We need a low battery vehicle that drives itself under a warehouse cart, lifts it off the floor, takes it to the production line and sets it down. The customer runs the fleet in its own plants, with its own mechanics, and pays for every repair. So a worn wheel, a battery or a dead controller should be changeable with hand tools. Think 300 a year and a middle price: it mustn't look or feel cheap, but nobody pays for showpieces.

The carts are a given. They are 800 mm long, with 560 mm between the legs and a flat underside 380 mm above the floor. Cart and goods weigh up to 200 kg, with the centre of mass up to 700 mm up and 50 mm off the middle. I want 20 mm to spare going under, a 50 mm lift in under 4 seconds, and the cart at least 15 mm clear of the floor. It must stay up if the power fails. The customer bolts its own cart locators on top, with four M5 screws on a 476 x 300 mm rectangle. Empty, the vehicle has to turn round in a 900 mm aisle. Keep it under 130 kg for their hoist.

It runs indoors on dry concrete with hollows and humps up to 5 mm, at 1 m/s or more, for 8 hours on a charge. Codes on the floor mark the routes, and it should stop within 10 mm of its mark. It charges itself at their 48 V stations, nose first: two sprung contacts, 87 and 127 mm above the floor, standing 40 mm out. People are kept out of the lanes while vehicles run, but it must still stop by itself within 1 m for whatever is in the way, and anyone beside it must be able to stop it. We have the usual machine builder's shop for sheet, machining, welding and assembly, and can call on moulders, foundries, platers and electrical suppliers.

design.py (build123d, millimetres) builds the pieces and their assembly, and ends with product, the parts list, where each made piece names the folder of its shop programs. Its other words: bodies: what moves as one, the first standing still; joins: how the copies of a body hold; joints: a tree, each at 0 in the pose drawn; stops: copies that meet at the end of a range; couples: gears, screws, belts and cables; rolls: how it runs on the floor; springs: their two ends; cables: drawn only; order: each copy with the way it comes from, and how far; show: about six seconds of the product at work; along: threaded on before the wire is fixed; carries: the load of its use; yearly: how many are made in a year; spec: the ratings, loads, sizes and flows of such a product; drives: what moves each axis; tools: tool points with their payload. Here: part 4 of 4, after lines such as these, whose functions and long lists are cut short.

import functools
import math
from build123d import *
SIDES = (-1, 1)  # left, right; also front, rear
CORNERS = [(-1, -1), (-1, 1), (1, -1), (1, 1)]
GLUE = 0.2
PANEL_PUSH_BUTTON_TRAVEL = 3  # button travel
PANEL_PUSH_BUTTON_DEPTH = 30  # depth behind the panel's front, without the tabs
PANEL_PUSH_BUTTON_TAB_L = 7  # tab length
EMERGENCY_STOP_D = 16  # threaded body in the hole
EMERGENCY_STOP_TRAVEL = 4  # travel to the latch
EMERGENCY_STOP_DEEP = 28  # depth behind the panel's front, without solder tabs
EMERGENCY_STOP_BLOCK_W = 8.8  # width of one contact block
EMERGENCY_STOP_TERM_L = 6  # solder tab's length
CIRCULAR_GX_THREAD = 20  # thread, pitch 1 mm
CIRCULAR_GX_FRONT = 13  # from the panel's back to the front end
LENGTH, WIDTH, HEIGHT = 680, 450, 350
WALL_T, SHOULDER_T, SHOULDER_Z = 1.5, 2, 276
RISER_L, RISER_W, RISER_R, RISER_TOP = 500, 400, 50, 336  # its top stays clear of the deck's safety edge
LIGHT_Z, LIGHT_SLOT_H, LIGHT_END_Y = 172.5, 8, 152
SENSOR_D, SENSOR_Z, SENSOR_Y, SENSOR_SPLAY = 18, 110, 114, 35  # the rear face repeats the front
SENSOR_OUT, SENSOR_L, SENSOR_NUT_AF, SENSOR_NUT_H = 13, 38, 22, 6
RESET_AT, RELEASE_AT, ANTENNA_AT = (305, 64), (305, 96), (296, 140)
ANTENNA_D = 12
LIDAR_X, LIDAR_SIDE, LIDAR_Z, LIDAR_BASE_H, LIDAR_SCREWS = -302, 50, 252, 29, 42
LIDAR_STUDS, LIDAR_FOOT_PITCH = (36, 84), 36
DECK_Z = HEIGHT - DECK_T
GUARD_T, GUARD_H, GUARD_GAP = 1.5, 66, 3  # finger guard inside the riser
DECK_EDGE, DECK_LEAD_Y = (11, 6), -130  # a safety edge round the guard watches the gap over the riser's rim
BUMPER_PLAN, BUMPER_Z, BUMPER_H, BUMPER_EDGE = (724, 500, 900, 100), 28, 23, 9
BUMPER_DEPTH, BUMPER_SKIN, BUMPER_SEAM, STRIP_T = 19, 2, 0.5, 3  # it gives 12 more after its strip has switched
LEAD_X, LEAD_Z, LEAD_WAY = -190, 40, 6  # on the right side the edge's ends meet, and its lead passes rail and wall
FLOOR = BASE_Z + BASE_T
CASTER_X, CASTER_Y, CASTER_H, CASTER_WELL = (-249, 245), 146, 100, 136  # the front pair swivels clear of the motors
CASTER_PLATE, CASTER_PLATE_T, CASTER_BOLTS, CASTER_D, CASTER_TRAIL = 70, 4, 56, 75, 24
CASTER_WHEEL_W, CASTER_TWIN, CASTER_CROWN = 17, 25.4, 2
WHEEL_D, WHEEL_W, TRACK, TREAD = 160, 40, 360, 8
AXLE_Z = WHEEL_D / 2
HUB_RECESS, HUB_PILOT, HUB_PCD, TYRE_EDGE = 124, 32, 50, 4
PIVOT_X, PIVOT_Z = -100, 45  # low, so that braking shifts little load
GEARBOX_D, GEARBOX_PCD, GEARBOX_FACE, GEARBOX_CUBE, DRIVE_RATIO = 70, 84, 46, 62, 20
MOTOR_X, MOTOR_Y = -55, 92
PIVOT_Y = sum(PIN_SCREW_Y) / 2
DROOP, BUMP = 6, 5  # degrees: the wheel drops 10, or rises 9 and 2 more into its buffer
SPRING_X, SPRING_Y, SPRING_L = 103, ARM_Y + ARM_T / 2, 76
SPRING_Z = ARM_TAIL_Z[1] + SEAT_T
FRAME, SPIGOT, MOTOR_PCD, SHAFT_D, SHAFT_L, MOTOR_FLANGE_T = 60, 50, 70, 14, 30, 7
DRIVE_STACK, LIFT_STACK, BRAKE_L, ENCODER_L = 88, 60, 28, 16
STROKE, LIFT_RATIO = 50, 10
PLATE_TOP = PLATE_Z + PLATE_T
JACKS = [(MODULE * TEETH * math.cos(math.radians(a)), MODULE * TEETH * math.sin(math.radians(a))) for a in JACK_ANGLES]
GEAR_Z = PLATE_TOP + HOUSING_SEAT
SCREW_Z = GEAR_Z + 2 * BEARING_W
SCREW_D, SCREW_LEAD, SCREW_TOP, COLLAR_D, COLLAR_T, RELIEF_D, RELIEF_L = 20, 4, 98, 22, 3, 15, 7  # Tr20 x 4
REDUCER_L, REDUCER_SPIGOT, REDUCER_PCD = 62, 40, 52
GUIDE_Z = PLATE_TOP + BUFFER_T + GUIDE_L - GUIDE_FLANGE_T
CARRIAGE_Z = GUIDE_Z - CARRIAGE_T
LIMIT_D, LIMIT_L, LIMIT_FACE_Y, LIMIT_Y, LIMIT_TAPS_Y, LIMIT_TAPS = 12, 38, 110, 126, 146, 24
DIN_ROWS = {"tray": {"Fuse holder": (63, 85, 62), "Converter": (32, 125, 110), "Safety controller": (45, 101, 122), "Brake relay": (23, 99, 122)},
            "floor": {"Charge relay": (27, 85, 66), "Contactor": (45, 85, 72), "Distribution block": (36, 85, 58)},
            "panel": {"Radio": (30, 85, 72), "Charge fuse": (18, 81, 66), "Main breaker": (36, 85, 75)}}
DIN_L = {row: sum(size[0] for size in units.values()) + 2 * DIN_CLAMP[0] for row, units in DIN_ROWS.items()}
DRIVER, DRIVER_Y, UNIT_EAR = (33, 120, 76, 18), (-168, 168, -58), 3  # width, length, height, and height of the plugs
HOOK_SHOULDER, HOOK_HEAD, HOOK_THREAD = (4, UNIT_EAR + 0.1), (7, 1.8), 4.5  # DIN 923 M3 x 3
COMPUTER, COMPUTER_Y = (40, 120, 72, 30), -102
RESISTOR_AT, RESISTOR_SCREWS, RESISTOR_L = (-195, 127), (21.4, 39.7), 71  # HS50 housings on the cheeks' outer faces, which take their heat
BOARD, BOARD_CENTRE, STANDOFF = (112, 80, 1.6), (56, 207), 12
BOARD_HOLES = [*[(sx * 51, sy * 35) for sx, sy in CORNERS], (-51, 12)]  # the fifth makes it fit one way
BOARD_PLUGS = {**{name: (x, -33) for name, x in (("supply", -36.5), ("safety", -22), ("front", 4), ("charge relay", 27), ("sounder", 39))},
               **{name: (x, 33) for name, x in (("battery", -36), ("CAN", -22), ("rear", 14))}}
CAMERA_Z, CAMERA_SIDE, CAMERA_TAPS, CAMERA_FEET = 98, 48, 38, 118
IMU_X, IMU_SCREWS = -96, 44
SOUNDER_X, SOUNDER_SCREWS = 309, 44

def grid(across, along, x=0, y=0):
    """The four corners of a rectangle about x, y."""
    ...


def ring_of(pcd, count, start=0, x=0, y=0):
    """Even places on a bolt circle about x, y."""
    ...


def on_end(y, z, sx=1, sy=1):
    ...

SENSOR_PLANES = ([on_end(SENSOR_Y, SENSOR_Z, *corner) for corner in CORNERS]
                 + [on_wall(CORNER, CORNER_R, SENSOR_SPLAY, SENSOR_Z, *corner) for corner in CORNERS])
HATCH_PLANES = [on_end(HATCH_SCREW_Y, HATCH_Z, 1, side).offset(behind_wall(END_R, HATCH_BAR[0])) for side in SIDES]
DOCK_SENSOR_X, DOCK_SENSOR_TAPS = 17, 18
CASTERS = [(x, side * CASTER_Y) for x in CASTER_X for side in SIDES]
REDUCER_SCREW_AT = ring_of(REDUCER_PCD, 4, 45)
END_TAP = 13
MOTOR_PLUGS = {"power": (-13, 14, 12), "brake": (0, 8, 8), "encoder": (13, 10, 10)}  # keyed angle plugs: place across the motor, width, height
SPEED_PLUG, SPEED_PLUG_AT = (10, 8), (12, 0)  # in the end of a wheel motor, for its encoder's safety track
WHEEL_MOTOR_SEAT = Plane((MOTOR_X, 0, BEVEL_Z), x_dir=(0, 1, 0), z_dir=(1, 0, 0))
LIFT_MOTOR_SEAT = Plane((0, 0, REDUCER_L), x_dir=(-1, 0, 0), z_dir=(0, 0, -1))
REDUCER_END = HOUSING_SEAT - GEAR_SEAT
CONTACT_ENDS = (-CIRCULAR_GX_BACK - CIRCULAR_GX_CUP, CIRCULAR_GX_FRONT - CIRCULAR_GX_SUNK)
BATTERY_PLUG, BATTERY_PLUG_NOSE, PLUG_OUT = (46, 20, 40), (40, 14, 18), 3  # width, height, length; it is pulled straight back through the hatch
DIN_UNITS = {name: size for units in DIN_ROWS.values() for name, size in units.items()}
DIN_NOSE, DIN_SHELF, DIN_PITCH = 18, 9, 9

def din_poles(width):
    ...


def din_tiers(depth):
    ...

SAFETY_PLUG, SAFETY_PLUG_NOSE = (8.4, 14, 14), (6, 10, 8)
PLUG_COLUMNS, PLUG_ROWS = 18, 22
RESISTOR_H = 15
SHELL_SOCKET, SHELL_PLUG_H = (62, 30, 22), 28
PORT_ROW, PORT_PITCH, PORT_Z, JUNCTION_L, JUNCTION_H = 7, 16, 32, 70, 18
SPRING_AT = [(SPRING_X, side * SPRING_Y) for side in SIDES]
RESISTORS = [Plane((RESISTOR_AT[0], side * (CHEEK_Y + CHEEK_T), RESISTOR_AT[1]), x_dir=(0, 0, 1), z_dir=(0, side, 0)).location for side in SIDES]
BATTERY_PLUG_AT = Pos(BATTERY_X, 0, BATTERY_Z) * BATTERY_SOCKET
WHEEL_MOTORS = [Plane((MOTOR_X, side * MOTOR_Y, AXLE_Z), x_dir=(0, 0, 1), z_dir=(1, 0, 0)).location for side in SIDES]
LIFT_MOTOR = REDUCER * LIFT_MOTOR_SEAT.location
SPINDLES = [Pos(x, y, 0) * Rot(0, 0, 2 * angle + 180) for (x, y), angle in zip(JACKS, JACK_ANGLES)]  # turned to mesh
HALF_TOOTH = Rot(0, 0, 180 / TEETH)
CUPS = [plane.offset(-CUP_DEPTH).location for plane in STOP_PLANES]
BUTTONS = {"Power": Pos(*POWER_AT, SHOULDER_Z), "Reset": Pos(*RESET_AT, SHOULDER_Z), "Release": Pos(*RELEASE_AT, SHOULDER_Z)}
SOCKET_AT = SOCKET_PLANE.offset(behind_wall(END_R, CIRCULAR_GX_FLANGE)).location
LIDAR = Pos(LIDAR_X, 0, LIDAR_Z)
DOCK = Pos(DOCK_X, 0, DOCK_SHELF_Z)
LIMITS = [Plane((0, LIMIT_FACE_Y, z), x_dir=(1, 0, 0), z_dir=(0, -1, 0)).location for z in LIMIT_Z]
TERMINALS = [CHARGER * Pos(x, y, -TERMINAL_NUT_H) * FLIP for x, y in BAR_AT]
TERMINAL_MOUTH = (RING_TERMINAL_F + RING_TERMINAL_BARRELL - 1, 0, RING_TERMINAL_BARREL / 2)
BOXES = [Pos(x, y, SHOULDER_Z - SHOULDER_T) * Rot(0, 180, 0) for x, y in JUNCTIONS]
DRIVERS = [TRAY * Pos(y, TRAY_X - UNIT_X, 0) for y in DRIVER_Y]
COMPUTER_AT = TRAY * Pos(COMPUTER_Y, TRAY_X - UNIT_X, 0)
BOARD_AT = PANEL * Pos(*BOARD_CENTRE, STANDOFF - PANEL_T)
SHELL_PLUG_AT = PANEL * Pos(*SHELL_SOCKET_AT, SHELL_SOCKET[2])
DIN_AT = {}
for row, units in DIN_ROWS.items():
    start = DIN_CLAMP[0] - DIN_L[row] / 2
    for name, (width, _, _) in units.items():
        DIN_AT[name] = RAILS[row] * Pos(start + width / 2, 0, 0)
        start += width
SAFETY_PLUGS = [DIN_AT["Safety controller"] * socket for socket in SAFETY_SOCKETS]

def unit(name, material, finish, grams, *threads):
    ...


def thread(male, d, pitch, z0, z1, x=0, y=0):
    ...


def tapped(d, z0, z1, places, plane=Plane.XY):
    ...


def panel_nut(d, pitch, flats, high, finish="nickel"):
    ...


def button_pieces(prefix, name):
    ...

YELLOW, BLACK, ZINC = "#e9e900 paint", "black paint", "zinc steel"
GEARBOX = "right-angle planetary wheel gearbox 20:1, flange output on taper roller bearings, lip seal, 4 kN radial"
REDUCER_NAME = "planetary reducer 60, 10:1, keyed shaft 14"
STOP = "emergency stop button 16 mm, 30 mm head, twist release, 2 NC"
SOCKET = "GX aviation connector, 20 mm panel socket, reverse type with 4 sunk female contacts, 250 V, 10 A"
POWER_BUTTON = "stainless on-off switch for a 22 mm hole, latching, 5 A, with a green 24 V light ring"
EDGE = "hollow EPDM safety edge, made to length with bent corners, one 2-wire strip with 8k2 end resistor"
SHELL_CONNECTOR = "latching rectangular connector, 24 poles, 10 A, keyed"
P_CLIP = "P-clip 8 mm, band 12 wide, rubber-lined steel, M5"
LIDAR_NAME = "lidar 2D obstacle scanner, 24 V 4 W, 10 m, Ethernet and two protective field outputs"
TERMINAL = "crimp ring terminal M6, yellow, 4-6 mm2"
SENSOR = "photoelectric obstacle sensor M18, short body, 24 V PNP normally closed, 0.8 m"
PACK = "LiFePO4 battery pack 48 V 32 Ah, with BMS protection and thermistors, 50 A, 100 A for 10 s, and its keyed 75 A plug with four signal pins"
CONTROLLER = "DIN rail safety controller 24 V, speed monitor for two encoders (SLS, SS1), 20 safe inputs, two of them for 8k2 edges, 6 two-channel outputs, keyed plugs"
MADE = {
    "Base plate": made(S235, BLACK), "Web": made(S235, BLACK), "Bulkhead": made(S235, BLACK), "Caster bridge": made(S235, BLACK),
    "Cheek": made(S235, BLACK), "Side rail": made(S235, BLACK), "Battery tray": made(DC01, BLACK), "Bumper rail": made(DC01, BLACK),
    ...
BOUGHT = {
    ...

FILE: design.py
    "Wheel gearbox case": unit(GEARBOX, "steel", "grey paint", 1800, *tapped(6, 0, -8, ring_of(GEARBOX_PCD, 6)), *tapped(5, 0, 12, ring_of(MOTOR_PCD, 4, 45), WHEEL_MOTOR_SEAT)),
    "Wheel gearbox output": unit(GEARBOX, "steel", "bright steel", 900, *tapped(5, GEARBOX_FACE, GEARBOX_FACE - 12, ring_of(HUB_PCD, 8))),
    "Wheel gearbox input": unit(GEARBOX, "steel", "bright steel", 100),
    "Lift reducer case": unit(REDUCER_NAME, "steel", "grey paint", 700, *tapped(5, 0, 12, REDUCER_SCREW_AT), *tapped(5, 0, 12, ring_of(MOTOR_PCD, 4, 45), LIFT_MOTOR_SEAT)),
    "Lift reducer output": unit(REDUCER_NAME, "steel", "bright steel", 170, *tapped(5, REDUCER_END, REDUCER_END + END_TAP, [(0, 0)])),
    "Lift reducer input": unit(REDUCER_NAME, "steel", "bright steel", 100),
    "Lift limit sensor": unit("inductive proximity sensor M12, 24 V PNP, 4 mm", "brass", "nickel", 25, thread(True, LIMIT_D, 1, 4 - LIMIT_L, 0)),
    "Limit sensor nut": panel_nut(LIMIT_D, 1, 17, 4),
    "Bumper": unit(EDGE, "rubber EPDM", "black rubber", 380), "Bumper switch strip": unit(EDGE, "TPE", "black plastic", 50),
    "Deck safety edge": unit("miniature safety edge 11 x 6, self-adhesive, made to length, switches after 1 mm, 8k2 end resistor", "TPE", "black rubber", 85),
    "Emergency stop body": unit(STOP, "PA6", "black plastic", 5, thread(True, EMERGENCY_STOP_D, 1, -9.5, -0.5)),
    "Emergency stop head": unit(STOP, "PA6", "red plastic", 6), "Emergency stop contacts": unit(STOP, "PA6", "grey plastic", 5),
    "Emergency stop nut": unit(STOP, "PA6", "grey plastic", 1.5, thread(False, EMERGENCY_STOP_D, 1, -5.9, -2)),
    "Light strip": unit("LED strip 24 V 1.5 W, 10 wide, blue, self-adhesive", "silicone", "white plastic", 5),
    "Obstacle sensor": unit(SENSOR, "brass", "brass", 45, thread(True, SENSOR_D, 1, SENSOR_OUT - SENSOR_L + 4, SENSOR_OUT - 3)),
    "Obstacle sensor face": unit(SENSOR, "PC", "light grey plastic", 1),
    "Sensor nut": panel_nut(SENSOR_D, 1, SENSOR_NUT_AF, SENSOR_NUT_H, "black paint"),
    "Lidar base": unit(LIDAR_NAME, "aluminium", "#19c8d2 paint", 90, *tapped(3, 0, 6, [(side * LIDAR_FOOT_PITCH / 2, 0) for side in SIDES]),
                       *tapped(3, LIDAR_BASE_H, LIDAR_BASE_H - 6, grid(LIDAR_SCREWS, LIDAR_SCREWS))),
    "Lidar window": unit(LIDAR_NAME, "PC", "#1c1c1c plastic", 36), "Lidar cap": unit(LIDAR_NAME, "PC", "#3c0408 plastic", 4),
    "Lidar status window": unit(LIDAR_NAME, "PC", "light grey plastic", 0.14),
    "Lidar window screw": {"bought": "ISO7380 M3x8", "finish": "stainless steel"},
    "Docking sensor": unit("infrared docking sensor, 24 V PNP", "PC", "#7a1420 plastic", 15, *tapped(3, 0, 6, [(0, side * DOCK_SENSOR_TAPS / 2) for side in SIDES])),
    **button_pieces("Power", POWER_BUTTON), "Power button light": unit(POWER_BUTTON, "PC", "#0a8a3c plastic", 0.08),
    **button_pieces("Reset", "panel push button 22 mm, momentary, flush, 5 A"), **button_pieces("Release", "panel push button 22 mm, latching, flush, 5 A, two contacts"),
    "Antenna": unit("Wi-Fi puck antenna 2.4 and 5 GHz, M12 stud", "ABS", "black plastic", 40, thread(True, ANTENNA_D, 1, 0, -12)),
    "Antenna nut": panel_nut(ANTENNA_D, 1, 17, 4),
    "Charging socket": unit(SOCKET, "zinc alloy, nickel plated", "nickel", 14.9, thread(True, CIRCULAR_GX_THREAD, 1, 0, CIRCULAR_GX_FRONT)),
    "Charging socket insert": unit(SOCKET, "phenolic", "black plastic", 5), "Charging socket contacts": unit(SOCKET, "brass, silver plated", "brass", 3.8),
    "Charging socket cap": unit("screw cap for GX20 sockets", "zinc alloy, nickel plated", "nickel", 11, thread(False, CIRCULAR_GX_THREAD, 1, -6, 0)),
    "Charging socket nut": unit(SOCKET, "brass, nickel plated", "nickel", 2.4, thread(False, CIRCULAR_GX_THREAD, 1, 2, 4)),
    "P-clip band": unit(P_CLIP, "zinc steel", ZINC, 4.9), "P-clip liner": {**unit(P_CLIP, "rubber", "black rubber", 0.9), "flexible": True},
    "Edge trim": unit("EPDM edge channel for 4 mm sheet, 350 long", "rubber", "black rubber", 15),
    "Ring terminal": unit(TERMINAL, "copper, tinned", "tin", 1.87), "Ring terminal sleeve": unit(TERMINAL, "pvc", "yellow plastic", 0.19),
    "Battery": unit(PACK, "steel", "#2850a0 paint", 15000), "Battery plug": unit(PACK, "PC V0", "blue plastic", 65),
    **{f"{row.title()} DIN rail": unit(f"top-hat rail EN 60715, 35 x 7.5, {length} long", "steel", ZINC, round(0.34 * length)) for row, length in DIN_L.items()},
    "Main breaker": unit("DIN rail DC circuit breaker and isolator, 2 poles, 50 A, curve C, lockable", "PA6 V0", "light grey plastic", 240),
    "Charge fuse": unit("DIN rail fuse holder 10 x 38 with 10 A DC fuse, through terminal for the return", "PA6 V0", "light grey plastic", 60),
    "Fuse holder": unit("DIN rail fuse block 80 V with return bar, two feeds: 3 x 25 A, and 25 A and 4 A blade fuses", "PA6 V0", "light grey plastic", 220),
    "Distribution block": unit("DIN rail distribution block, 2 poles, 80 A", "PA6 V0", "grey plastic", 120),
    "Charge relay": unit("DIN rail DC relay 60 V 25 A, coil 24 V", "PA6 V0", "white plastic", 130),
    "Contactor": unit("DIN rail DC contactor 60 V 63 A, coil 24 V, mirror contact", "PA6 V0", "dark grey plastic", 380),
    "Converter": unit("DIN rail DC/DC converter 48 V to 24 V 120 W", "aluminium", "aluminium", 510),
    "Safety controller": unit(CONTROLLER, "PA6 V0", "yellow plastic", 260), "Safety plug": unit(CONTROLLER, "PA6 V0", "green plastic", 3),
    "Brake relay": unit("DIN rail safety relay for brakes, 24 V 6 A, two pairs of force-guided contacts in series", "PA6 V0", "yellow plastic", 170),
    "Radio": unit("DIN rail Wi-Fi client 5 W, power over Ethernet, external antenna", "aluminium", "dark grey paint", 200),
    "Rail end clamp": unit("DIN rail end clamp", "PA6 V0", "grey plastic", 9),
    "Servo driver": unit("servo driver 48 V, 15 A rated, 45 A peak, CAN, two-channel STO, quick-stop and jog inputs, braking chopper, 24 V logic supply", "aluminium", "black paint", 380),
    "Braking resistor": unit("aluminium-clad resistor 5 ohm 50 W, HS50 housing, axial leads", "aluminium", "gold anodised aluminium", 35),
    "Precharge resistor": unit("aluminium-clad resistor 100 ohm 50 W, HS50 housing, axial leads", "aluminium", "gold anodised aluminium", 35),
    "Shell socket": unit(SHELL_CONNECTOR, "PA6-GF30 V0", "grey plastic", 55), "Shell plug": unit(SHELL_CONNECTOR, "PA6-GF30 V0", "grey plastic", 70),
    "Computer": unit("fanless industrial computer 24 V 15 W, 2 CAN, 3 powered Ethernet ports, RS485", "aluminium", "aluminium", 600),
    "Wiring trough": unit("slotted wiring duct 25 x 25, 380 long", "PVC", "grey plastic", 50),
    "Floor camera": unit("floor code reader camera with ring light, 5 W, power over Ethernet", "aluminium", "black paint", 120, *tapped(3, 0, 6, grid(CAMERA_TAPS, CAMERA_TAPS))),
    "Inertial unit": unit("inertial measurement unit, 6 axes, RS485", "aluminium", "red paint", 50),
    "Sounder": unit("voice alarm sounder 24 V 2 W", "ABS", "black plastic", 70),
    "Junction box": unit("passive sensor junction box, 8 M8 ports, with trunk cable", "PA6", "dark grey plastic", 90),
}


def names(piece, first=1, last=None):
    """The copies first to last of a piece; names("Web", 2) is one copy."""
    return [f"{piece}-{k}" for k in range(first, (last or first) + 1)]


def share(piece, k, count):
    """The count copies of a piece that belong to unit k."""
    return names(piece, (k - 1) * count + 1, k * count)


def put(copies, way=(0, 0, 1), travel=60, **more):
    return {"put": copies if isinstance(copies, list) else [copies], "from": list(way), "travel": travel, **more}


def group(name, *steps):
    return {"group": name, "steps": list(steps)}


def of(k, *pieces):
    return [f"{piece}-{k}" for piece in pieces]


def hinge(name, on, at, axis, **more):
    return {"name": name, "type": "hinge", "on": on, "moves": name, "at": list(at), "axis": list(axis), **more}


ABOVE, BELOW, AHEAD, BEHIND = (0, 0, 1), (0, 0, -1), (-1, 0, 0), (1, 0, 0)
HANDS = [(1, "left", -1), (2, "right", 1)]
FOUR = (1, 2, 3, 4)

bodies, joints, couples, joins, stops, springs = {"frame": []}, [], [], [], [], []

for k, hand, side in HANDS:
    arm, wheel, rotor = f"{hand} arm", f"{hand} wheel", f"{hand} rotor"
    bump_buffer, droop_buffer = share("Arm buffer", k, 2)
    bodies[arm] = [*of(k, "Rocker", "Pivot boss", "Spring seat", "Seat screw, thread lock", "Wheel gearbox case", "Wheel motor stator", "Wheel motor brake", "Wheel motor encoder"),
                   bump_buffer, droop_buffer, *share("Pivot bush", k, 2), *share("Gearbox screw", k, 6), *share("Motor screw", k, 4)]
    bodies[wheel] = [*of(k, "Wheel gearbox output", "Wheel hub", "Tyre"), *share("Wheel screw, thread lock", k, 8)]
    bodies[rotor] = of(k, "Wheel motor rotor", "Wheel gearbox input")
    joints += [hinge(arm, "frame", (PIVOT_X, side * PIVOT_Y, PIVOT_Z), (0, -1, 0), range=[-DROOP, BUMP], holds_by="load"),
               hinge(wheel, arm, (0, side * TRACK / 2, AXLE_Z), (0, -1, 0)), hinge(rotor, arm, (MOTOR_X, side * MOTOR_Y, AXLE_Z), (1, 0, 0))]
    couples.append({"follows": rotor, "drive": wheel, "ratio": side * DRIVE_RATIO, "between": of(k, "Wheel gearbox input", "Wheel gearbox output"), "unit": True})
    stops += [{"joint": arm, "at": -DROOP, "between": [droop_buffer, f"Stop lug-{k}"]}, {"joint": arm, "at": BUMP, "between": [bump_buffer, "Bulkhead-1"]}]
    springs.append({"copy": f"Wheel spring-{k}", "from": [arm, [*SPRING_AT[k - 1], SPRING_Z]], "to": ["frame", [*SPRING_AT[k - 1], SPRING_Z + SPRING_L]]})
    joins += [[*of(k, "Pivot boss", "Rocker"), "weld"], [*of(k, "Tyre", "Wheel hub"), "overmould"],
              [bump_buffer, f"Rocker-{k}", "glue"], [droop_buffer, f"Rocker-{k}", "glue"],
              [*of(k, "Caster pad", "Cheek"), "weld"], [*of(k, "Stop lug", "Cheek"), "weld"], [f"Spring bracket-{k}", "Bulkhead-2", "weld"],
              [f"Stop cup-{k}", "Wall-1", "weld"], [f"Hatch bar-{k}", "Wall-1", "weld"], [f"Gear pan end-{k}", "Gear pan-1", "weld"],
              [f"Carriage rib-{k}", "Carriage-1", "weld"], [f"Dock stud-{k}", "Wall-1", "press"], [f"Deck rail-{k}", "Carriage-1", "weld"],
              *[[bush, f"Pivot boss-{k}", "press"] for bush in share("Pivot bush", k, 2)],
              *[[f"{piece}-{k}", "Base plate-1", "weld"] for piece in ("Web", "Bulkhead", "Cheek", "Side rail")],
              *[[f"{piece}-{k}", bulkhead, "weld"] for piece in ("Web", "Side rail") for bulkhead in names("Bulkhead", 1, 2)],
              [f"Cheek-{k}", "Bulkhead-1", "weld"], [f"Web-{k}", "Caster bridge-1", "weld"], [f"Battery pad-{k}", "Battery strap-1", "glue"]]

for k, (x, y), jack in zip(FOUR, CASTERS, JACKS):
    bodies[f"caster swivel {k}"] = of(k, "Caster fork")
    joints.append(hinge(f"caster swivel {k}", "frame", (x, y, CASTER_H), ABOVE))
    for n, side in zip((2 * k - 1, 2 * k), SIDES):
        bodies[f"caster wheel {n}"] = of(n, "Caster wheel")
        joints.append(hinge(f"caster wheel {n}", f"caster swivel {k}", (x + CASTER_TRAIL, y + side * CASTER_TWIN / 2, CASTER_D / 2), (0, -1, 0)))
    bodies[f"screw {k}"] = [*of(k, "Lead screw", "Lift gear", "Gear key", "Gear washer", "Gear screw, thread lock"), *share("Bearing inner ring", k, 2)]
    joints.append(hinge(f"screw {k}", "frame", (*jack, SCREW_Z), ABOVE))
    couples.append({"follows": f"screw {k}", "drive": "lift", "ratio": -360 / SCREW_LEAD, "between": of(k, "Lead screw", "Lead nut")})
    joins += [[f"Shell tab-{k}", "Wall-1", "weld"], [f"Light diffuser-{k}", "Wall-1", "glue"], [*of(k, "Light strip", "Light diffuser"), "glue"],
              [*of(k, "Bearing circlip", "Bearing housing"), "snap"], [f"Lidar stud-{k}", "Shoulder-1", "press"], [f"Junction stud-{k}", "Shoulder-1", "weld"],
              [f"Lift buffer-{k}", f"Guide post-{k}", "press"], [f"Lift buffer-{k + 4}", f"Guide post-{k}", "press"]]

for name, piece, place, travel in [("left stop", "Emergency stop head-1", CUPS[0], EMERGENCY_STOP_TRAVEL), ("right stop", "Emergency stop head-2", CUPS[1], EMERGENCY_STOP_TRAVEL),
                                   *[(f"{name.lower()} button", f"{name} button-1", place, PANEL_PUSH_BUTTON_TRAVEL) for name, place in BUTTONS.items()]]:
    bodies[name] = [piece]
    joints.append({"name": name, "type": "slide", "on": "frame", "moves": name, "at": list(place.position), "axis": list(-Plane(place).z_dir), "range": [0, travel]})

bodies["deck"] = ["Carriage-1", "Deck-1", "Guard-1", "Deck safety edge-1", *names("Carriage rib", 1, 2), *names("Deck rail", 1, 2), *names("Deck screw", 1, 6), *names("Lead nut", 1, 4),
                  *names("Lead nut washer", 1, 16), *names("Lead nut screw, thread lock", 1, 16), *names("Guide bush", 1, 4), *names("Guide bush screw, thread lock", 1, 16)]
bodies["centre gear"] = ["Lift reducer output-1", *of(5, "Lift gear", "Gear key", "Gear washer", "Gear screw, thread lock")]
bodies["lift rotor"] = of(1, "Lift motor rotor", "Lift reducer input")
joints += [{"name": "lift", "type": "slide", "on": "frame", "moves": "deck", "at": [0, 0, GUIDE_Z], "axis": [0, 0, 1], "range": [0, STROKE]},
           hinge("centre gear", "frame", (0, 0, GEAR_Z), ABOVE), hinge("lift rotor", "frame", (0, 0, PLATE_TOP + REDUCER_L), ABOVE)]
couples += [{"follows": "centre gear", "drive": "screw 1", "ratio": -1, "between": ["Lift gear-5", "Lift gear-1"]},
            {"follows": "lift rotor", "drive": "centre gear", "ratio": LIFT_RATIO, "between": of(1, "Lift reducer input", "Lift reducer output"), "unit": True}]
stops += [{"joint": "lift", "at": 0, "between": ["Guide bush-1", "Lift buffer-1"]}, {"joint": "lift", "at": STROKE, "between": ["Guide bush-1", "Lift buffer-5"]}]
# Lights, pads and the deck's edge are stuck with elastic tape, the bumper with polyurethane adhesive.
# Plate is MIG welded; the shell's seams are TIG welded and ground flush; guard, gear pan and battery tray are stitched.
joins += [["Bumper rail-1", "Base plate-1", "weld"], ["Battery tray-1", "Caster bridge-1", "weld"], ["Shoulder-1", "Wall-1", "weld"], ["Riser-1", "Shoulder-1", "weld"],
          ["Guard-1", "Deck-1", "weld"], ["Deck safety edge-1", "Deck-1", "glue"], ["Bumper-1", "Bumper rail-1", "glue"],
          ["Charging socket insert-1", "Charging socket-1", "press"],  # the socket is sold with its insert fixed
          ["Edge trim-1", "Electrics tray-1", "glue"], *[[standoff, "Electrics panel-1", "press"] for standoff in names("Standoff", 1, len(BOARD_HOLES))]]
ON_RAIL = {row: [*of(1, *units), *share("Rail end clamp", k, 2)] for k, (row, units) in enumerate(DIN_ROWS.items(), 1)}
joins += [[copy, f"{row.title()} DIN rail-1", "snap"] for row, copies in ON_RAIL.items() for copy in copies]


def motor_of(prefix, k):
    return of(k, *[f"{prefix} {part}" for part in ("stator", "rotor", "brake", "encoder")])


def caster_steps(k):
    return [put([*of(k, "Caster plate", "Caster fork"), *share("Caster wheel", k, 2)], BELOW, 120), put(share("Caster screw, thread lock", k, 4), BELOW, 120)]


def drive_unit_steps(k, hand, side):
    """A unit goes in, and comes out for a new tyre, from below on its two pin screws; a jack under it takes the spring's force."""
    out, inward = (0, side, 0), (0, -side, 0)
    bushes = share("Pivot bush", k, 2)
    return [group(f"{hand} wheel", put(f"Wheel hub-{k}"), {"put": of(k, "Tyre"), "in_place": "poured"}),  # injected round the hub
            group(f"{hand} gearmotor", put(of(k, "Wheel gearbox case", "Wheel gearbox output", "Wheel gearbox input")),
                  put(motor_of("Wheel motor", k), AHEAD, 160), put(share("Motor screw", k, 4), AHEAD, 160)),
            group(f"{hand} drive", put(f"Rocker-{k}"), put(f"Pivot boss-{k}", out), *[put(buffer, way) for buffer, way in zip(share("Arm buffer", k, 2), (AHEAD, BEHIND))],
                  put(bushes[0], inward), put(bushes[1], out), put(f"Pivot pin-{k}", out, 110),
                  put(f"@{hand} gearmotor", inward, 110), put(share("Gearbox screw", k, 6), out),
                  put(f"@{hand} wheel", out, 80), put(share("Wheel screw, thread lock", k, 8), out),
                  put(f"Spring seat-{k}"), put(f"Seat screw, thread lock-{k}"), put(f"Wheel spring-{k}")),
            put(f"Spring seat-{k + 2}", BELOW, 130), put(f"Seat screw, thread lock-{k + 2}", BELOW, 130),
            put(f"@{hand} drive", BELOW, 160), put(share("Pin screw, thread lock", k, 2), BELOW)]


def rail_steps(k, row, way):
    return [put(f"{row.title()} DIN rail-1", way, 130), put(share("DIN rail screw", k, 2), way, 130), *[put(copy, way, 130) for copy in ON_RAIL[row]]]


def spindle_steps(k):
    turn = SPINDLES[k - 1].orientation.Z
    return [group(f"spindle {k}", put(f"Lead screw-{k}"),
                  *[put(of(2 * k - n, "Bearing inner ring", "Bearing outer ring"), BELOW) for n in (1, 0)],
                  put(f"Gear key-{k}", (math.cos(math.radians(turn)), math.sin(math.radians(turn)), 0), 20)),
            put(f"@spindle {k}", ABOVE, 80), put(f"Bearing circlip-{k}", ABOVE, 120), put(f"Lift gear-{k}", BELOW)]


def sensor_steps(k):
    out, inward = tuple(SENSOR_PLANES[k - 1].z_dir), tuple(-SENSOR_PLANES[k - 1].z_dir)
    return [put(of(k, "Obstacle sensor", "Obstacle sensor face"), out), put(f"Sensor nut-{k}", out, 25), put(f"Sensor nut-{k + 8}", inward, 40)]


order = [
    put("Base plate-1"), put(names("Web", 1, 2), ABOVE, 100), put(names("Cheek", 1, 2), ABOVE, 100), put(names("Bulkhead", 1, 2), ABOVE, 140), put(names("Side rail", 1, 2), ABOVE, 180),
    put(names("Stop lug", 1, 2), ABOVE, 100), put(names("Caster pad", 1, 2), BELOW, 100), put(names("Spring bracket", 1, 2), ABOVE, 100),
    put("Caster bridge-1", ABOVE, 100), put("Battery tray-1", ABOVE, 100), put("Bumper rail-1", BELOW), *[step for k in FOUR for step in caster_steps(k)],
    *[step for hand in HANDS for step in drive_unit_steps(*hand)],
    {"put": names("Wiring trough", 1, 2), "path": [[0, 0, 15], [500, 0, 0]]}, put(names("Trough screw", 1, 4), ABOVE, 140),
    group("camera", put("Camera bracket-1"), put("Floor camera-1"), put(names("Camera screw, thread lock", 1, 4), BELOW, 80)),
    put("@camera", ABOVE, 140), put(names("Camera bracket screw", 1, 2), ABOVE, 140),
    put(of(1, "Inertial unit", "Sounder"), ABOVE, 180), put(names("Fitting screw", 1, 6), ABOVE, 180),
    *[put(copies, (0, side, 0), 120) for (k, _, side), name in zip(HANDS, ("Braking", "Precharge")) for copies in (f"{name} resistor-1", share("Resistor screw", k, 2))],
    *rail_steps(2, "floor", ABOVE),
    group("lift", put("Lift plate-1"), put(names("Bearing housing", 1, 4)), put(names("Housing screw", 1, 16)),
          put(of(1, "Lift reducer case", "Lift reducer output", "Lift reducer input")), put(names("Reducer screw", 1, 4), BELOW),
          {"put": ["Gear key-5"], "path": [list(6 * Plane(HALF_TOOTH).x_dir), [0, 0, -40]]}, put("Lift gear-5", BELOW), *[step for k in FOUR for step in spindle_steps(k)],
          put(names("Gear washer", 1, 5), BELOW), put(names("Gear screw, thread lock", 1, 5), BELOW),
          put(motor_of("Lift motor", 1), ABOVE, 100), put(share("Motor screw", 3, 4), ABOVE, 120),
          *[put(f"Lead nut-{k}", ABOVE, 100, lead=SCREW_LEAD, at=[*jack, CARRIAGE_Z]) for k, jack in zip(FOUR, JACKS)],
          put(names("Guide post", 1, 4), ABOVE, 130), put(names("Post screw, thread lock", 1, 4), BELOW), put(names("Lift buffer", 1, 4), ABOVE, 130),
          put("Limit bracket-1", ABOVE, 120), put(names("Limit bracket screw", 1, 2), ABOVE, 120), put(names("Lift limit sensor", 1, 2), (0, 1, 0)),
          put(names("Limit sensor nut", 1, 2), (0, -1, 0), 22), put(names("Limit sensor nut", 3, 4), (0, 1, 0)),
          put(of(1, "P-clip band", "P-clip liner"), ABOVE, 120), put("P-clip screw, thread lock-1", ABOVE, 120),
          group("pan", put("Gear pan-1"), put(names("Gear pan end", 1, 2))), put("@pan", BELOW), put(names("Pan screw, thread lock", 1, 4), BELOW)),
    {"put": ["@lift"], "from": [0, 0, 1], "travel": 120}, put(names("Lift plate screw", 1, 6), ABOVE, 180),
    group("tray", put("Electrics tray-1"), put("Edge trim-1", AHEAD), *rail_steps(1, "tray", ABOVE),
          put(names("Unit shoulder screw, thread lock", 1, 4), ABOVE, 130), {"put": [*names("Servo driver", 1, 3), "Computer-1"], "path": [[HOOK_HEAD[0], 0, 0], [0, 0, 130]]},
          put(names("Unit screw", 1, 4), ABOVE, 130)),
    put("@tray", ABOVE, 140), put(names("Tray screw, thread lock", 1, 4), ABOVE, 140),
    group("panel", put("Electrics panel-1"), put(names("Standoff", 1, len(BOARD_HOLES)), AHEAD)), put("@panel", ABOVE, 160), put(names("Panel screw, thread lock", 1, 4), ABOVE, 160),
    *rail_steps(3, "panel", BEHIND), put("Shell socket-1", BEHIND, 100), put(names("Shell socket screw, thread lock", 1, 2), BEHIND, 100),
    put("IO board-1", BEHIND, 100), put(names("Board screw", 1, len(BOARD_HOLES)), BEHIND, 100),
    group("charging block", put("Insulator-1"), put(names("Contact bar", 1, 2), AHEAD), put([*names("Bar screw", 1, 4), *names("Terminal screw", 1, 2)], AHEAD),
          put(names("Terminal nut", 1, 2), BEHIND), *[put(of(k, "Ring terminal", "Ring terminal sleeve"), BEHIND) for k in (1, 2)],
          put(names("Terminal nut", 3, 4), BEHIND), put("Charge bracket-1", BEHIND), put(names("Insulator screw", 1, 2), AHEAD)),
    put("@charging block", ABOVE, 240), put(names("Charge bracket screw, thread lock", 1, 2), ABOVE, 240),
    put(of(1, "Bumper", "Bumper switch strip"), ABOVE, 330),
    put("Battery-1", ABOVE, 240), group("strap", put("Battery strap-1"), put(names("Battery pad", 1, 2), BELOW, 240)), put("@strap", ABOVE, 240), put(names("Strap screw, thread lock", 1, 2), ABOVE, 240),
    group("carriage", put("Carriage-1"), put(names("Carriage rib", 1, 2), ABOVE, 150), put(names("Deck rail", 1, 2))),
    # The bushes are tightened on their posts. With them on the lower buffers, each nut is turned up until it bears, and is screwed fast through its slots
    put("@carriage", ABOVE, 180), put(names("Guide bush", 1, 4), ABOVE, 150), put(names("Guide bush screw, thread lock", 1, 16), ABOVE, 150),
    put(names("Lead nut washer", 1, 16), ABOVE, 150), put(names("Lead nut screw, thread lock", 1, 16), ABOVE, 150),
    put(names("Lift buffer", 5, 8), ABOVE, 90), put(names("Stop washer", 1, 4), ABOVE, 90), put(names("Post screw, thread lock", 5, 8), ABOVE, 90),
    group("shell", put("Wall-1"), put("Shoulder-1"), put("Riser-1", ABOVE, 80), put(names("Shell tab", 1, 4), BELOW),
          *[put(f"Stop cup-{k}", (0, -side, 0)) for k, _, side in HANDS], put(names("Hatch bar", 1, 2), AHEAD),
          put(names("Lidar stud", 1, 4)), put(names("Dock stud", 1, 2), AHEAD), put(names("Junction stud", 1, 4), BELOW),
          *[{"put": of(k, piece), "path": [[-8 * sx, -4 * sy, 0], [0, 0, -160]]} for piece in ("Light diffuser", "Light strip") for k, (sx, sy) in zip(FOUR, CORNERS)],
          *[step for k, _, side in HANDS for step in (put(of(k, "Emergency stop body", "Emergency stop head"), (0, side, 0), 80),
                                                      put(f"Emergency stop nut-{k}", (0, -side, 0)), put(f"Emergency stop contacts-{k}", (0, -side, 0)))],
          put(of(1, "Power button body", "Power button light", "Power button")), *[put(of(1, f"{name} button body", f"{name} button")) for name in ("Reset", "Release")],
          put("Antenna-1"), put(of(1, *[f"{name} button nut" for name in BUTTONS], "Antenna nut"), BELOW, 250),
          put(names("Junction box", 1, 2), BELOW), put(names("Junction nut", 1, 4), BELOW), *[step for k in range(1, 9) for step in sensor_steps(k)],
          put(of(1, "Charging socket", "Charging socket insert", "Charging socket contacts"), AHEAD), put("Charging socket nut-1", BEHIND), put("Charging socket cap-1", BEHIND),
          put("Lidar bracket-1", BELOW, 40), put(names("Lidar bracket nut", 1, 4), BELOW, 40), put(of(1, "Lidar base", "Lidar status window", "Lidar window", "Lidar cap"), ABOVE, 100),
          put(names("Lidar window screw", 1, 4)), put(names("Lidar screw, thread lock", 1, 2), BELOW, 25),
          put("Dock bracket-1", BEHIND), put(names("Dock bracket nut", 1, 2), BEHIND), put("Docking sensor-1", BEHIND), put(names("Docking sensor screw", 1, 2), BELOW)),
    # The shell goes on, and comes off for the floor rail, round all but the deck: it steps back on the way, so that the stop buttons pass the deck rails.
    # A ring spanner reaches its four bolts from the side, under the bumper, with the vehicle on the floor
    {"put": ["@shell"], "path": [[0, 0, 175], [20, 0, 0], [0, 0, 160]]}, put(names("Shell screw", 1, 4), BELOW, 20),
    # The battery and the shell's leads are plugged in through the hatch; the lidar and the deck's edge through the riser
    put("Battery plug-1", BEHIND, 130), {"put": ["Shell plug-1"], "path": [[20, 0, 0], [0, 0, 20], [80, 0, 0]]},
    put("Hatch-1", BEHIND), *[put(share("Hatch screw", k, 2), tuple(HATCH_PLANES[k - 1].z_dir)) for k in (1, 2)], put(names("Safety plug", 1, 2), ABOVE, 110),
    group("deck", put("Deck-1"), put("Guard-1", BELOW, 70), put("Deck safety edge-1", BELOW, 70)), put("@deck", ABOVE, 80), put(names("Deck screw", 1, 6)),
]


# ---------------------------------------------------------------- the harness

def to(**coordinates):
    """The next corner of a cable: the last one, with these coordinates changed."""
    return coordinates


def changed(point, coordinates):
    return Vector(*[coordinates.get(axis, value) for axis, value in zip("xyz", point)])


def into(end, **lane):
    """The last corner, in its lane, and the straight run into a plug."""
    return changed(end, lane), end


def cable(d, colour, start, *corners, body="frame"):
    """Straight runs, bent round each corner at a little over three diameters' radius."""
    points = [Vector(start)]
    for corner in corners:
        points.append(changed(points[-1], corner) if isinstance(corner, dict) else Vector(corner))
    ways = [(b - a).normalized() for a, b in zip(points, points[1:])]
    through = [(body, points[0], ways[0])]
    for corner, before, after in zip(points[1:], ways, ways[1:]):
        reach = 3.15 * d * math.tan(math.radians(before.get_angle(after)) / 2)
        through += [("frame", corner - before * reach, before), ("frame", corner + after * reach, after)]
    through.append(("frame", points[-1], ways[-1]))
    return {"d": d, "finish": f"{colour} rubber", "through": [[on, list(point), list(way)] for on, point, way in through]}


def spot(place, x, y, z):
    return (place * Pos(x, y, z)).position


def pole(name, k, end, tier=None):
    """Terminal k of a rail unit, at one of its two ends: in the shelf beside its nose, or in a tier of the end face."""
    width, high, depth = DIN_UNITS[name]
    along, out = (high / 2 - DIN_SHELF, depth - DIN_NOSE) if tier is None else (high / 2, din_tiers(depth)[tier])
    return spot(DIN_AT[name], din_poles(width)[k], end * along, out)


def on_board(name):
    return spot(BOARD_AT, *BOARD_PLUGS[name], BOARD[2] + 1)


def on_driver(k, column, row):
    return spot(DRIVERS[k], column * PLUG_COLUMNS / 2, (row - 1.5) * PLUG_ROWS, sum(DRIVER[2:]))

def on_computer(column, row):
    return spot(COMPUTER_AT, column * PLUG_COLUMNS / 2, (row - 1.5) * PLUG_ROWS, sum(COMPUTER[2:]))


def on_battery(beside, up=0):
    return spot(BATTERY_PLUG_AT, beside, up, BATTERY_PLUG[2])


def on_safety_plug(k):
    return spot(SAFETY_PLUGS[k], 0, 0, SAFETY_PLUG[2])


def on_resistor(k, end):
    return spot(RESISTORS[k], 0, SIDES[k] * end * RESISTOR_L / 2, RESISTOR_H / 2)


def on_speed_plug(k):
    return spot(WHEEL_MOTORS[k], *SPEED_PLUG_AT, -DRIVE_STACK - BRAKE_L - ENCODER_L - SPEED_PLUG[1])


def on_wheel_motor(k, name):
    across, _, high = MOTOR_PLUGS[name]
    return spot(WHEEL_MOTORS[k], (FRAME + high) / 2, across, -DRIVE_STACK - BRAKE_L + (1 - ENCODER_L if name == "encoder" else 4))


def on_lift_motor(name):
    across, _, high = MOTOR_PLUGS[name]
    return spot(LIFT_MOTOR, FRAME / 2 + high, across, -LIFT_STACK - (BRAKE_L + ENCODER_L / 2 if name == "encoder" else BRAKE_L / 2))


def on_shell_socket(along, up):
    return spot(SHELL_PLUG_AT, along * SHELL_SOCKET[0] / 2, up * SHELL_SOCKET[1] / 2, -8)


def on_shell_plug(column, row):
    return spot(SHELL_PLUG_AT, 20 * column, 7 * row, SHELL_PLUG_H)


def on_button(name):
    return spot(BUTTONS[name], 0, 0, -PANEL_PUSH_BUTTON_DEPTH - PANEL_PUSH_BUTTON_TAB_L)


def on_stop(k):
    return spot(CUPS[k], EMERGENCY_STOP_BLOCK_W / 2, 6, -EMERGENCY_STOP_DEEP - EMERGENCY_STOP_TERM_L / 2)


def on_lidar(side):
    return spot(LIDAR, LIDAR_SIDE / 2 + 6, side * 8, 12)


def on_sensor(k):
    return spot(SENSOR_PLANES[k].location, 0, SENSOR_D / 4, SENSOR_OUT - SENSOR_L + 1.5)


def on_light(sx, sy):
    return on_end(LIGHT_END_Y, LIGHT_Z, sx, sy).offset(-7).origin


def port(box, row, k):
    return spot(BOXES[box], row * PORT_ROW, (k - 1.5) * PORT_PITCH, PORT_Z)


def trunk(box):
    return spot(BOXES[box], 10, JUNCTION_L / 2, JUNCTION_H - 5)


def deck_edge_lead():
    """In through the guard's notch, then in a slack bow across the tray: enough for the stroke, and to tilt the deck up and unplug it."""
    start = Vector(-RISER_L / 2 + WALL_T + GUARD_GAP - GLUE, DECK_LEAD_Y, DECK_Z - DECK_EDGE[1] / 2)
    end = on_safety_plug(1)
    through = [("deck", start, (1, 0, 0)), ("deck", start + (30, 0, -2), (1, 0, 0)), ("frame", (-140, -40, 322), (0, 1, 0)), ("frame", (-220, 40, 322), (0, 1, 0)),
               ("frame", end + (-20, 0, 54), (1, 0, 0)), ("frame", end + (0, 0, 34), (0, 0, -1)), ("frame", end, (0, 0, -1))]
    return {"d": 3, "finish": "yellow rubber", "through": [[on, list(point), list(way)] for on, point, way in through]}


TWIN_LEAD = Vector(3, 0, 0)  # two leads side by side in one plug


# Rails: 48 V, 50 A (100 A for 10 s) from the battery; 24 V, 5 A from the converter; 5 V, made on the IO board.
# 48 V: battery plug, main breaker, 10 mm2 through the left trough, distribution block, contactor with the precharge resistor across it, three 25 A fuses,
#   and 2 x 2.5 mm2 to each driver. Ahead of the contactor, 4 A feeds the converter. The braking resistor is on the left driver's chopper.
# Charging: contact bars, charge relay (shut by the IO board once docked), 25 A fuse; or rear socket, 10 A fuse, the battery's side of the main breaker.
# Each motor has its power and encoder leads from its own driver, and its brake lead from the brake relay. The lift's two limits go to its driver.
#   The wheel motors' leads hang free as far as the tray's edge, and follow the rockers.
# Stop circuit: all of it ends at the safety controller, which holds both STO channels of each driver, the contactor and the brake relay.
#   Protective stop (the lidar's field outputs; the IO board's two high-side CLEAR lines, for obstacle sensors and watchdog): SS1. The quick-stop leads
#     ramp the wheels down at 1.2 m/s2, 0.72 m from 1.2 m/s; STO and the brakes follow at standstill, and the contactor stays shut.
#   Emergency stop (both stop buttons, the bumper's strip, overspeed, a missed ramp): STO, contactor and brake relay open at once.
#   Speed and direction come from the safety tracks of both wheel encoders. The IO board's CREEP line mutes the fields for docking only below 0.1 m/s,
#     which the controller then holds as its limit (SLS): the vehicle stops in 9 of the bumper's 12 mm. In reverse it always holds that limit.
#     To turn in an aisle, the IO board sets CREEP and leaves out all eight obstacle sensors, and the controller holds wheels that run opposite ways to 0.045 m/s.
#   The deck's safety edge stops the lift and sends it up again, by two cores of that driver's STO lead; a deck that still sinks 0.1 s later gets STO.
#   Reset, release and the socket's pilot pins come through the shell plug. With release latched, the wheel brakes are lifted for pushing and STO stays open.
# 24 V: safety controller, brake relay, computer (which feeds radio, camera, lidar and inertial unit over their leads, and the drivers' logic along the CAN lead)
#   and IO board (which feeds the sounder, the charge relay's coil and, through the junction boxes, obstacle sensors, docking sensor and lights).
# The power button wakes the battery. Cable ties are left out
cables = [
    # 48 V
    cable(6, "red", on_battery(14), to(x=327), to(y=-31), *into(pole("Main breaker", 1, 1, 1), z=240)),
    cable(6, "black", on_battery(-14), to(x=313), *into(pole("Main breaker", 2, 1, 1), z=258)),
    cable(6, "red", pole("Main breaker", 1, -1, 1), to(z=104), to(y=-44, z=64), to(x=266, z=43), to(x=-161), to(y=-2), to(x=-137, z=67), to(y=-33.5, z=100),
          *into(pole("Distribution block", 3, -1), z=100)),
    cable(6, "black", pole("Main breaker", 3, -1, 1), to(z=98), to(y=-32, z=64), to(x=266, z=43), to(x=-149), to(x=-167, z=61), to(z=79), to(y=-5, z=106), to(z=136),
          *into(pole("Distribution block", 1, -1), z=136)),
    cable(6, "red", pole("Distribution block", 3, 1), to(z=115), *into(pole("Contactor", 3, 1), z=115)),
    cable(6, "red", pole("Contactor", 1, 1), to(z=114), to(x=-280, y=-6), to(z=153), *into(pole("Fuse holder", 6, 1, 1), x=-280)),
    cable(6, "black", pole("Distribution block", 0, 1), to(z=100), to(y=13, z=121), to(x=-224, z=139), to(x=-290), *into(pole("Fuse holder", 4, 1, 1), x=-290)),
    cable(4.2, "red", pole("Distribution block", 2, -1), to(z=115), to(x=-214, y=-5), to(x=-290), *into(pole("Fuse holder", 2, 1, 1), x=-290)),
    cable(3, "orange", on_resistor(1, -1), to(x=-269), to(y=92), *into(pole("Contactor", 4, 1), z=100)),
    cable(3, "orange", on_resistor(1, 1), to(x=-147), to(x=-141, y=184), to(x=-288, y=148, z=118), *into(pole("Contactor", 2, 1), z=102)),
    cable(8, "orange", pole("Fuse holder", 3, -1), to(z=260), to(x=-138, z=290), to(y=-159), *into(on_driver(0, 1, 0), z=260)),
    cable(8, "orange", pole("Fuse holder", 5, -1), to(z=275), *into(on_driver(1, -1, 0), z=275)),
    cable(8, "orange", pole("Fuse holder", 1, 1), to(z=209), to(y=10, z=233), to(x=-213, z=257), to(y=-11, z=278), *into(on_driver(2, 1, 2), z=278)),
    cable(6, "orange", pole("Fuse holder", 4, 1), to(z=218), to(x=-208, z=245), to(y=34, z=266), to(x=-226, y=51.5), *into(pole("Converter", 1, 1), z=266)),
    cable(3, "orange", on_resistor(0, -1), to(x=-285), to(x=-234, z=256), *into(on_driver(0, 1, 2) - TWIN_LEAD, z=256)),
    cable(3, "orange", on_resistor(0, 1), to(x=-141), to(x=-146, y=-197, z=145), to(x=-201, y=-190, z=257), *into(on_driver(0, 1, 2) + TWIN_LEAD, z=257)),
    # Charging
    cable(4.2, "red", spot(TERMINALS[1], *TERMINAL_MOUTH), to(y=-52), to(x=-277.5), *into(pole("Charge relay", 0, -1), z=109)),
    cable(4.2, "red", pole("Charge relay", 0, 1), to(z=108), to(y=-23), *into(pole("Fuse holder", 0, 1, 1), x=-277.5)),
    cable(4.2, "black", spot(TERMINALS[0], *TERMINAL_MOUTH), to(y=-55), to(x=-241), to(x=-226, z=102), *into(pole("Distribution block", 0, -1), z=102)),
    cable(6, "orange", on_shell_socket(-1, 0), to(y=12), to(x=300, y=-19, z=114), *into(pole("Charge fuse", 1, -1, 1), z=114)),
    cable(3, "red", pole("Charge fuse", 0, 1, 0), to(z=231), *into(pole("Main breaker", 1, 1, 0), z=231)),
    cable(3, "black", pole("Charge fuse", 1, 1, 0), to(z=223), to(x=262, y=-47, z=234), *into(pole("Main breaker", 2, 1, 0), z=234)),
    # Motors, brakes, encoders and lift limits
    cable(7, "orange", on_wheel_motor(0, "power"), to(x=-279), to(z=227), to(x=-235, z=272), *into(on_driver(0, 1, 3), z=272), body="left arm"),
    cable(5, "green", on_wheel_motor(0, "encoder"), to(x=-208), to(x=-232, z=139), to(x=-280), to(y=-132, z=166), to(z=265), *into(on_driver(0, -1, 3), z=265),
          body="left arm"),
    cable(4, "grey", on_wheel_motor(0, "brake"), to(x=-228), to(y=-74, z=132), to(y=28), to(x=-279, y=79), *into(pole("Brake relay", 0, 1, 0), x=-279), body="left arm"),
    cable(7, "orange", on_wheel_motor(1, "power"), to(x=-210), to(x=-228, y=87), to(x=-279), to(y=126, z=155), to(z=239), to(x=-240, z=269), *into(on_driver(1, 1, 3), z=269),
          body="right arm"),
    cable(5, "green", on_wheel_motor(1, "encoder"), to(x=-286), to(y=136, z=172), to(x=-262, z=196), to(z=265), *into(on_driver(1, -1, 3), z=265), body="right arm"),
    cable(4, "grey", on_wheel_motor(1, "brake"), to(x=-207), to(x=-234, z=141), to(x=-288, y=146), to(z=170), *into(pole("Brake relay", 1, 1, 0), x=-270), body="right arm"),
    cable(7, "orange", on_lift_motor("power"), to(x=-72), to(z=196), to(x=-132), to(z=271), *into(on_driver(2, 1, 0), z=271)),
    cable(5, "green", on_lift_motor("encoder"), to(x=-76), to(y=-20, z=293), to(z=197), to(x=-121), to(z=266), *into(on_driver(2, -1, 0), z=266)),
    cable(4, "grey", on_lift_motor("brake"), to(x=-56), to(z=178), to(x=-131, y=75), *into(pole("Brake relay", 0, -1, 3), x=-131)),
    cable(4, "black", spot(LIMITS[0], 0, 0, -LIMIT_L), to(y=163), to(x=28), to(z=174.3), to(y=105.5), to(x=-126), to(x=-138, z=187), to(z=244), to(y=-49), to(x=-164, z=269),
          to(x=-178), *into(on_driver(2, 1, 1), z=257)),
    cable(4, "black", spot(LIMITS[1], 0, 0, -LIMIT_L), to(y=166), to(x=-24, z=232), to(y=109.5, z=174.3), to(x=-147), to(y=74, z=210), to(z=264), to(x=-191, y=28),
          *into(on_driver(2, -1, 1), z=264)),
    # Stop circuit
    cable(8, "yellow", on_shell_socket(1, 0), to(y=117), to(x=296, z=179), to(y=93, z=203), to(x=326, y=63), to(y=43, z=182), to(z=44), to(x=-167), to(z=122), to(x=-284),
          *into(pole("Safety controller", 2, 1, 0), x=-284)),
    cable(4, "yellow", on_shell_socket(1, -0.6), to(y=104), to(x=286, z=114), to(y=-6), to(z=52), to(x=258, y=-32), to(x=-147), to(x=-162, y=-17), to(y=43, z=112),
          to(x=-190, z=140), to(x=-280), to(y=110, z=206), *into(pole("Brake relay", 1, 1, 2), x=-262)),
    cable(4, "yellow", on_board("safety"), to(x=292), to(x=307, z=159), to(y=22, z=147), to(z=53), to(x=286, y=43), to(x=-158), to(z=140), to(x=-188, y=72), to(x=-293),
          *into(pole("Safety controller", 0, 1, 1), x=-293)),
    cable(3, "yellow", (LEAD_X, BUMPER_PLAN[1] / 2 - BUMPER_SKIN - STRIP_T, LEAD_Z), to(y=196), to(z=154), to(x=-268), to(y=108),
          *into(pole("Safety controller", 4, 1, 1), x=-268)),
    cable(4, "yellow", pole("Safety controller", 3, 1, 2), to(x=-282), to(y=33.5, z=140), *into(pole("Contactor", 0, 1), z=107)),
    cable(4, "yellow", pole("Safety controller", 2, 1), to(z=263), to(x=-251, y=105, z=275), *into(pole("Brake relay", 0, 1), z=263)),
    cable(5, "yellow", pole("Safety controller", 1, 1), to(z=275), to(x=-226, y=63), to(y=-138), to(x=-216, y=-148), *into(on_driver(0, -1, 2), z=275)),
    cable(5, "yellow", pole("Safety controller", 4, 1), to(z=278), to(x=-213, y=138), *into(on_driver(1, -1, 2), z=257)),
    cable(5, "yellow", pole("Safety controller", 0, 1, 4), to(x=-276), to(y=42), to(x=-258, y=24), to(x=-235, z=266), *into(on_driver(2, 1, 3), z=266)),
    cable(3, "yellow", pole("Safety controller", 0, 1), to(z=273), to(x=-190, y=-92, z=260), *into(on_driver(0, -1, 0), z=260)),
    cable(3, "yellow", pole("Safety controller", 3, 1), to(z=263), to(x=-226, z=281), *into(on_driver(1, -1, 1), z=281)),
    cable(4, "yellow", on_speed_plug(0), to(x=-296), *into(pole("Safety controller", 0, 1, 2), x=-296), body="left arm"),
    cable(4, "yellow", on_speed_plug(1), to(x=-291), to(z=170), *into(pole("Safety controller", 4, 1, 0), x=-258), body="right arm"),
    deck_edge_lead(),
    # 24 V, data and the rest
    cable(4, "blue", pole("Converter", 0, -1), to(z=254), to(x=-130, z=272), to(y=72), *into(pole("Safety controller", 0, -1), z=272)),
    cable(4, "blue", pole("Converter", 2, 1, 3), to(x=-282), *into(pole("Brake relay", 0, 1, 3), x=-282)),
    cable(4, "blue", pole("Converter", 0, -1, 3), to(x=-122), to(y=-15, z=282), to(x=-173, y=-66), to(y=-93), *into(on_computer(1, 1), z=264)),
    cable(4, "blue", on_board("supply"), to(x=298), to(z=87), to(x=271, y=-8), to(y=-44, z=52), to(x=-155), to(y=22, z=118), to(x=-176, z=139), to(x=-284),
          *into(pole("Converter", 1, 1, 0), x=-284)),
    cable(3, "grey", on_board("charge relay"), to(x=267), to(x=308, y=46, z=160), to(x=289, y=-38, z=52), to(x=-152), to(y=-23, z=67), to(x=-137, z=82), to(y=-47),
          to(x=-227), to(x=-245, z=100), *into(pole("Charge relay", 2, -1), z=100)),
    cable(3, "black", (SOUNDER_X, 10, FLOOR + 24), to(z=87), to(x=294, y=25), to(y=64, z=126), to(y=95), *into(on_board("sounder"), x=294)),
    cable(4, "grey", on_battery(0, 5), to(x=303), to(y=-68, z=224), to(x=293, y=-13), to(y=0, z=210), *into(on_shell_socket(-1, 0.6), y=10)),
    cable(4, "purple", on_battery(0, -5), to(x=309), to(y=-47, z=232), *into(on_board("battery"), x=271)),
    cable(4, "purple", on_board("CAN"), to(x=302), to(z=172), to(y=46, z=160), to(z=108), to(x=272, z=78), to(y=32, z=64), to(x=260, z=53), to(x=-157), to(z=141),
          to(x=-279, y=-90), to(z=269), to(x=-259, y=-111), *into(on_computer(-1, 3), z=269)),
    cable(4, "purple", on_computer(-1, 1), to(z=270), to(x=-158, y=-144), *into(on_driver(0, -1, 1), z=270)),
    cable(4, "purple", on_driver(0, 1, 1), to(z=271), to(y=-87), *into(on_driver(2, -1, 2), z=271)),
    cable(4, "purple", on_driver(2, -1, 3), to(z=286), to(y=155), *into(on_driver(1, 1, 2), z=286)),
    cable(5, "green", pole("Radio", 1, -1, 1), to(z=122), to(x=302, z=106), to(y=15, z=64), to(x=284, y=32), to(x=263, z=44), to(x=-170), to(z=122), to(x=-209),
          to(x=-278, y=-37), to(z=167), to(x=-169, z=275), *into(on_computer(1, 0), z=275)),
    cable(5, "green", (-CAMERA_SIDE / 2 - 6, 0, CAMERA_Z + 12), to(x=-107), to(x=-277, y=-51, z=134), to(z=240), to(x=-241, y=-72, z=269), *into(on_computer(-1, 2), z=295)),
    cable(4, "black", (IMU_X, 0, FLOOR + 18), to(z=80), to(x=-279, y=-72, z=141), to(x=-259, y=-61, z=250), *into(on_computer(-1, 0), z=270)),
    # On the shell
    cable(5, "yellow", on_stop(0), to(z=160), to(y=-183, z=178), to(x=266), to(x=320, y=-129), to(y=-90, z=139), *into(on_shell_plug(-1, -1), x=320)),
    cable(5, "yellow", on_stop(1), to(z=169), to(x=207, y=186), to(x=237, z=139), to(x=321, y=102), *into(on_shell_plug(1, -1), x=321)),
    cable(4, "grey", on_button("Power"), to(z=222), to(x=315, y=-19), *into(on_shell_plug(-1, 1), x=314)),
    cable(4, "yellow", on_button("Reset"), to(z=197), to(y=76, z=185), to(x=317, z=173), *into(on_shell_plug(0, 1), x=317)),
    cable(4, "yellow", on_button("Release"), to(z=185), to(x=317, z=173), *into(on_shell_plug(1, 1), x=317)),
    cable(7, "orange", spot(SOCKET_AT, 0, 0, CONTACT_ENDS[0]), to(x=298), to(y=30, z=65), to(x=328, y=60), to(y=96, z=101), *into(on_shell_plug(0, -1), x=328)),
    cable(3, "black", (*ANTENNA_AT, SHOULDER_Z - 12), to(z=121), *into(pole("Radio", 2, -1, 0), z=121)),
    cable(5, "green", on_lidar(-1), to(x=-247), to(x=-213, z=297), *into(on_computer(1, 2), z=297)),
    cable(4, "yellow", on_lidar(1), to(x=-263), *into(on_safety_plug(0), z=310)),
    cable(6, "grey", trunk(0), to(y=171), to(x=-270, y=216), to(x=-183, z=174), to(x=234), to(x=303, y=147), *into(on_board("front"), x=303)),
    cable(6, "grey", trunk(1), to(y=58), to(x=262), to(y=100), to(x=280, y=118), to(x=300, z=240), to(x=324, y=92), *into(on_board("rear"), x=302)),
    cable(4, "black", on_sensor(0), to(z=138), to(x=-329, y=-89), to(y=-29, z=198), to(y=76), *into(port(0, 1, 0), z=216)),
    cable(4, "black", on_sensor(4), to(z=198), to(x=-320, y=-147), to(y=76), *into(port(0, -1, 0), z=220)),
    cable(4, "black", on_sensor(1), to(z=132), to(x=-323, z=148), to(y=128, z=166), to(y=108, z=186), *into(port(0, 1, 2), z=198)),
    cable(4, "black", on_sensor(5), to(z=154), to(x=-278, z=166), to(y=144, z=198), *into(port(0, -1, 3), z=198)),
    cable(4, "black", on_sensor(2), to(z=138), to(x=329, y=-89), to(y=-8), *into(port(1, 1, 1), z=162)),
    cable(4, "black", on_sensor(6), to(z=148), to(y=-132, z=192), to(x=319, z=222), *into(port(1, -1, 0), z=222)),
    cable(4, "black", on_sensor(3), to(z=132), to(y=53, z=190), to(x=329, y=32), *into(port(1, 1, 2), z=190)),
    cable(4, "black", on_sensor(7), to(z=202), to(y=54), *into(port(1, -1, 3), z=202)),
    cable(3, "white", on_light(-1, -1), to(x=-298), to(y=-115, z=208), *into(port(0, -1, 1), z=208)),
    cable(3, "white", on_light(-1, 1), to(x=-300), to(y=124, z=200), *into(port(0, 1, 3), z=212)),
    cable(3, "white", on_light(1, -1), to(x=303), to(y=-127), to(x=319, z=188), to(y=-100, z=214), *into(port(1, -1, 1), z=214)),
    cable(3, "white", on_light(1, 1), to(x=303), to(z=148), to(x=319, y=136), *into(port(1, -1, 2), z=148)),
    cable(4, "black", spot(DOCK, DOCK_SENSOR_X + 10, 0, 7), to(x=-293), to(y=75), *into(port(0, 1, 1), z=213)),
]

product = {
    "name": "Jacking-lift warehouse AGV, 200 kg",
    "yearly": 300,
    "pieces": {**{name: {"folder": name.lower().replace(" ", "_"), **piece} for name, piece in MADE.items()}, **BOUGHT},
    "bodies": bodies, "joins": joins, "joints": joints, "stops": stops, "springs": springs, "couples": couples,
    # Wheel: 1.27 N m x 20 x 0.9. Lift: 0.64 N m x 10 x 0.92 on Tr20 x 4 threads that pass on a third of it.
    "drives": [*[{"joint": f"{hand} wheel", "by": of(k, "Wheel motor stator", "Wheel motor rotor"), "rated": 23, "peak": 68, "speed": 900, "brake": True} for k, hand, _ in HANDS],
               {"joint": "lift", "by": of(1, "Lift motor stator", "Lift motor rotor"), "rated": 3000, "peak": 9000, "speed": 20, "brake": True}],
    "tools": [{"on": "Deck-1", "at": [0, 0, HEIGHT], "payload_kg": 200}],
    "rolls": {"along": [-1, 0, 0], "wheels": [*[[f"{hand} wheel", f"Tyre-{k}"] for k, hand, _ in HANDS], *[[f"caster wheel {k}", f"Caster wheel-{k}"] for k in range(1, 9)]]},
    "carries": [{"on": ["Deck-1"], "newtons": 2000}],
    "cables": cables,
    "order": order,
    "show": [{"move": {"roll": 500}, "seconds": 1.5}, {"move": {"lift": STROKE}, "seconds": 2.5}, {"move": {"roll": 0}, "seconds": 5}, {"move": {"lift": 0}, "seconds": 2.5}],
    "spec": {"size": [*BUMPER_PLAN[:2], HEIGHT], "grams": 110000, "volts": 48, "watts": 160, "run_hours": 8},
}
